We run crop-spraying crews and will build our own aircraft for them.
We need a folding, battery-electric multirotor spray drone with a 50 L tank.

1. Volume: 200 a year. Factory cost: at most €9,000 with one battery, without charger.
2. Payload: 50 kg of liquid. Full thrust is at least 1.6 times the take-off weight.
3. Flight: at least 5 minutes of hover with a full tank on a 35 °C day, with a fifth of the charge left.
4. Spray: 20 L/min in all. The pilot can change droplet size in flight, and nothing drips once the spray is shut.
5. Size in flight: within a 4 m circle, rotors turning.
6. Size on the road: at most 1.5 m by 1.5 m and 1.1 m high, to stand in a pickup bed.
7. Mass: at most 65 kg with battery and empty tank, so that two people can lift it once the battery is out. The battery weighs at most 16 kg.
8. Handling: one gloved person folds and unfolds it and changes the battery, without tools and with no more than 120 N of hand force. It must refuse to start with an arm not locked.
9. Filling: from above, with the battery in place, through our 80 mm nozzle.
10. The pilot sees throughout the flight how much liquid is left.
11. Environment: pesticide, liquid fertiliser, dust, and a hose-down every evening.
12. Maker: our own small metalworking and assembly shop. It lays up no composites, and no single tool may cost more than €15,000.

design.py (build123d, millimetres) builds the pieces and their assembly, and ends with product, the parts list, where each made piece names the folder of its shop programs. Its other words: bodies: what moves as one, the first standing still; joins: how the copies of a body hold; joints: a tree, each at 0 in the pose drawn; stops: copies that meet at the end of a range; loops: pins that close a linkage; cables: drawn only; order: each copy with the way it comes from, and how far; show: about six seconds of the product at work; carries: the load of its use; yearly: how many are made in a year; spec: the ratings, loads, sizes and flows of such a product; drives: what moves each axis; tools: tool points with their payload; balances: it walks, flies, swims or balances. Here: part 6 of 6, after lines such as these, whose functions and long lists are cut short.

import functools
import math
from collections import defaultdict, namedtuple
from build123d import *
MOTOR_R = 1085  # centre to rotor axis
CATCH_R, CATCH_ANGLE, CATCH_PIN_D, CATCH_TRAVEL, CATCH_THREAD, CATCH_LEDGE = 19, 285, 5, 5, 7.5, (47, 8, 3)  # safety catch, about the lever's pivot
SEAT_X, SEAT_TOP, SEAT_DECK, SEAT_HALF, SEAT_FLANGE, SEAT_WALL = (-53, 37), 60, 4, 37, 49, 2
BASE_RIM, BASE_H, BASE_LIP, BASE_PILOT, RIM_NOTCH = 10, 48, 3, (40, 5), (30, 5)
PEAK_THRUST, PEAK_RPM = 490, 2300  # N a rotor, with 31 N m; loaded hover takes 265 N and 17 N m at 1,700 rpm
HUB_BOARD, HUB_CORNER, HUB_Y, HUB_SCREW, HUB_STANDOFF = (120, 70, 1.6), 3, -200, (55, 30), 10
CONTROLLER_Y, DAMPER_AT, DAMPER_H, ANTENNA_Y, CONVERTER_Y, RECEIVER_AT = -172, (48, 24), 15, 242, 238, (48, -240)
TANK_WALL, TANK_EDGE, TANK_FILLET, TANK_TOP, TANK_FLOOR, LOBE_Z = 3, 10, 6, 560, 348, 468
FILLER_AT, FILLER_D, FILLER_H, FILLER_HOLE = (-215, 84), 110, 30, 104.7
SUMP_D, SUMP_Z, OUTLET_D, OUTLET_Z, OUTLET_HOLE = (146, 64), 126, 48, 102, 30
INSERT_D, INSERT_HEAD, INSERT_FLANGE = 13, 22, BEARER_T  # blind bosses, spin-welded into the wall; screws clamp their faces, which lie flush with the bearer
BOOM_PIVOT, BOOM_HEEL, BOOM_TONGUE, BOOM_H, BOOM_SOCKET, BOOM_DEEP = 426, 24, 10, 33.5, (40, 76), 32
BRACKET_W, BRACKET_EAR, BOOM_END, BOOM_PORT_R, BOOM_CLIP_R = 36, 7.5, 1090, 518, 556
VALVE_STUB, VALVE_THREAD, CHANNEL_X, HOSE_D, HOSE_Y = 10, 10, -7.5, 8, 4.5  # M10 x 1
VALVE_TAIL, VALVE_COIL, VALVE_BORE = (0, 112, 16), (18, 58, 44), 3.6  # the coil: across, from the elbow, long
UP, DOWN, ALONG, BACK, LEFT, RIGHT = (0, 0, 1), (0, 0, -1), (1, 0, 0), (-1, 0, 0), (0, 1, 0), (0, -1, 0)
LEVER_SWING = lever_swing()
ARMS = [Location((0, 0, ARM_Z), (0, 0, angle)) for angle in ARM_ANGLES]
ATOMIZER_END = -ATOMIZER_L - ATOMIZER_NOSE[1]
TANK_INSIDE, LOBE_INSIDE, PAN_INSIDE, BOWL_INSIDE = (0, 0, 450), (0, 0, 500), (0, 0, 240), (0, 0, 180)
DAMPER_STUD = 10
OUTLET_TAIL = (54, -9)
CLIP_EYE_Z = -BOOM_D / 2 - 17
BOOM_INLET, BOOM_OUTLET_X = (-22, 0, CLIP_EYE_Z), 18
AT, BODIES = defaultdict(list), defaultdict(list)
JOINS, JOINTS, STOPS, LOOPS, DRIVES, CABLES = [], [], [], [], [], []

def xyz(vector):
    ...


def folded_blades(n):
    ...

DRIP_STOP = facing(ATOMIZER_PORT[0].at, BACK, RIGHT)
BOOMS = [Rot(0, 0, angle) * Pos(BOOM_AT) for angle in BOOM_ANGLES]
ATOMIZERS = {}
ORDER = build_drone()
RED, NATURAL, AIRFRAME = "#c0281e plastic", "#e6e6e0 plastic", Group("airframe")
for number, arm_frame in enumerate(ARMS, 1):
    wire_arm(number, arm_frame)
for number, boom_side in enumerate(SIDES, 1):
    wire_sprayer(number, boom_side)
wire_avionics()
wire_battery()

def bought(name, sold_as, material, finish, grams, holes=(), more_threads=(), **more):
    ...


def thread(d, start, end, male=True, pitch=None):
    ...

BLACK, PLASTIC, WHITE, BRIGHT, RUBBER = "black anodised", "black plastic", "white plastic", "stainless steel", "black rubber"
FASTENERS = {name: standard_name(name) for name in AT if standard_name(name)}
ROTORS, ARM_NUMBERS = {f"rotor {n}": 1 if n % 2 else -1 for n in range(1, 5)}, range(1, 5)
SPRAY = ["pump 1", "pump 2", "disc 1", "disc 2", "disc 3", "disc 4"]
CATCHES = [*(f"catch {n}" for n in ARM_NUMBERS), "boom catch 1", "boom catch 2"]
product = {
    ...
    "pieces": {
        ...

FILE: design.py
        **bought("Lead grommet", "push-in rubber grommet for a 25 mm hole, 25 x 22, 1.2 mm panel", "rubber EPDM", RUBBER, 1.3),
        **bought("Phase grommet", "push-in silicone grommet for a 12 mm hole, 12 x 8, 10 mm panel", "silicone", RUBBER, 1.3),
        **bought("Switch grommet", "push-in rubber grommet for a 7 mm hole, 7 x 3, 5 mm panel", "rubber EPDM", RUBBER, 0.4),
        **bought("Tank insert", "blind spin-weld boss with a moulded-in stainless M6 nut", "HDPE", WHITE, 5, more_threads=[thread(6, INSERT_FLANGE, -13, False)]),
        **bought("Standoff", "hexagon standoff M3 x 10, female-female, 5.5 across flats, brass", "brass", "brass", 1.76, more_threads=[thread(3, end, HUB_STANDOFF / 2, False) for end in (0, HUB_STANDOFF)]),
        **bought("Damper", "rubber buffer mount 15 x 15 M4, two studs 10 mm", "rubber NR", RUBBER, 8, more_threads=[thread(4, 0, -DAMPER_STUD), thread(4, DAMPER_H, DAMPER_H + DAMPER_STUD)]),
        **bought("Cable lug", "crimp ring lug 10 mm2, M6", "copper", "tin", 4),
        # Screws and catches in tapped metal are set with medium threadlocker; bolts across a hollow socket or leg carry shear and are tightened only snug
        **{name: {"bought": sold_as if "nut" in name else f"{sold_as} A2", "finish": "blackened steel"} for name, sold_as in FASTENERS.items()},
    },
    "bodies": {"frame": [], **{body: copies for body, copies in BODIES.items() if body != "frame"}},
    "joins": JOINS,
    "joints": JOINTS,
    "stops": STOPS,
    "loops": LOOPS,
    "drives": DRIVES,
    "tools": [{"on": "Tank-1", "at": [0, 0, TANK_INSIDE[2]], "payload_kg": 50}],
    "carries": [{"on": ["Tank-1"], "newtons": 490}],
    "balances": True,
    # 68.4 V (65 V in loaded hover, 61 V at the peak, 78.3 V charged; all parts on it bear 100 V), 235 A in loaded hover, 560 A for seconds:
    #   cells > battery manager (fuse, pre-charge, power button, a tap on every cell) > jack and plug > bus bars under their sealed cover, on 35 mm2.
    #   Bus bars > each inverter on two 10 mm2 silicone leads (55 A in hover, 140 A peak); inverter > stator on three 16 mm2 leads (107 A, 195 A peak). No brakes or encoders.
    #   The plug's tap > power module > two fused 15 A outlets > payload sockets > spray drivers; each drives a pump (3 A) and two atomizers (4 A each at most).
    # 12 V, 6 A: power module > position lamps, and > hub board > a fuse each for flight controller, both obstacle radars, camera and video link.
    # 12 V, 1 A: the power module's second converter > the flight controller's second input, on a lead of its own.
    # 12 V, 3 A from each spray driver: two valves, load cells, and flowmeter and scanning radar (left) or level gauge and ground radar (right); the red leads go to the service sockets.
    # 5 V, 0.1 A: the hub's regulator > the four lock switches in series > the flight controller's arming input. The controller feeds receiver and satellite antennas; the receiver has a dipole in the nose and one in the tail.
    # CAN 1: flight controller > hub > inverters. CAN 2: > battery manager, radars, camera, video link, spray drivers. The camera's video goes to the video link on its own lead.
    # A lost link never stops the motors: the controller shuts pumps and valves, hovers for 3 s, flies home on RTK with the radars on watch, and lands; without RTK, or
    #   with the battery low or hot, it lands where it is. It disarms only once it stands. A lock switch that opens in flight makes it land too.
    # The controller keeps it inside a fence, which is set round the emptied field before take-off.
    # The remote's guarded stop, held for 2 s, cuts the motors; the power button cuts everything.
    "cables": CABLES,
    "order": ORDER,
    "show": [
        {"move": {**{rotor: 1080 * hand for rotor, hand in ROTORS.items()}, **{joint: 1440 for joint in SPRAY}}, "seconds": 3, "steady": True},
        {"move": {**{joint: angle for n in ARM_NUMBERS for joint, angle in folded_blades(n).items()}, **{joint: CATCH_TRAVEL for joint in CATCHES}}, "seconds": 1},
        {"move": {**{f"lever {n}": LEVER_SWING for n in ARM_NUMBERS}, "boom 1": 110, "boom 2": 110}, "seconds": 2},
    ],
    "spec": {
        "grams": 50700,  # an estimate, with battery and an empty tank
        "volts": 68.4,
        "loads": [{"on": "Motor base-1", "newtons": PEAK_THRUST, "way": xyz(UP), "at": xyz((ARMS[0] * Pos(MOTOR_R, 0, SEAT_TOP + BASE_H)).position)}],
        "flows": [
            {"of": "water", "in": [*FILLER_AT, TANK_TOP + FILLER_H - 5], "out": [OUTLET_TAIL[0] - 2, 0, OUTLET_Z + OUTLET_TAIL[1]], "bore": 8},
            {"of": "water", "bar": 2, "in": xyz((BOOMS[0] * Pos(BOOM_PORT_R - BOOM_PIVOT + 2, 0) * Pos(BOOM_INLET)).position),
             "out": xyz((BOOMS[0] * Pos(BOOM_PORT_R - BOOM_PIVOT + BOOM_OUTLET_X - 2, HOSE_Y, CLIP_EYE_Z)).position), "bore": 4},
            {"of": "water", "in": ATOMIZERS[1].point((DRIP_STOP * Pos(VALVE_TAIL) * Pos(0, -2)).position), "out": ATOMIZERS[1].point(CHANNEL_X, 0, ATOMIZER_END + 2), "bore": 3},
        ],
    },
}
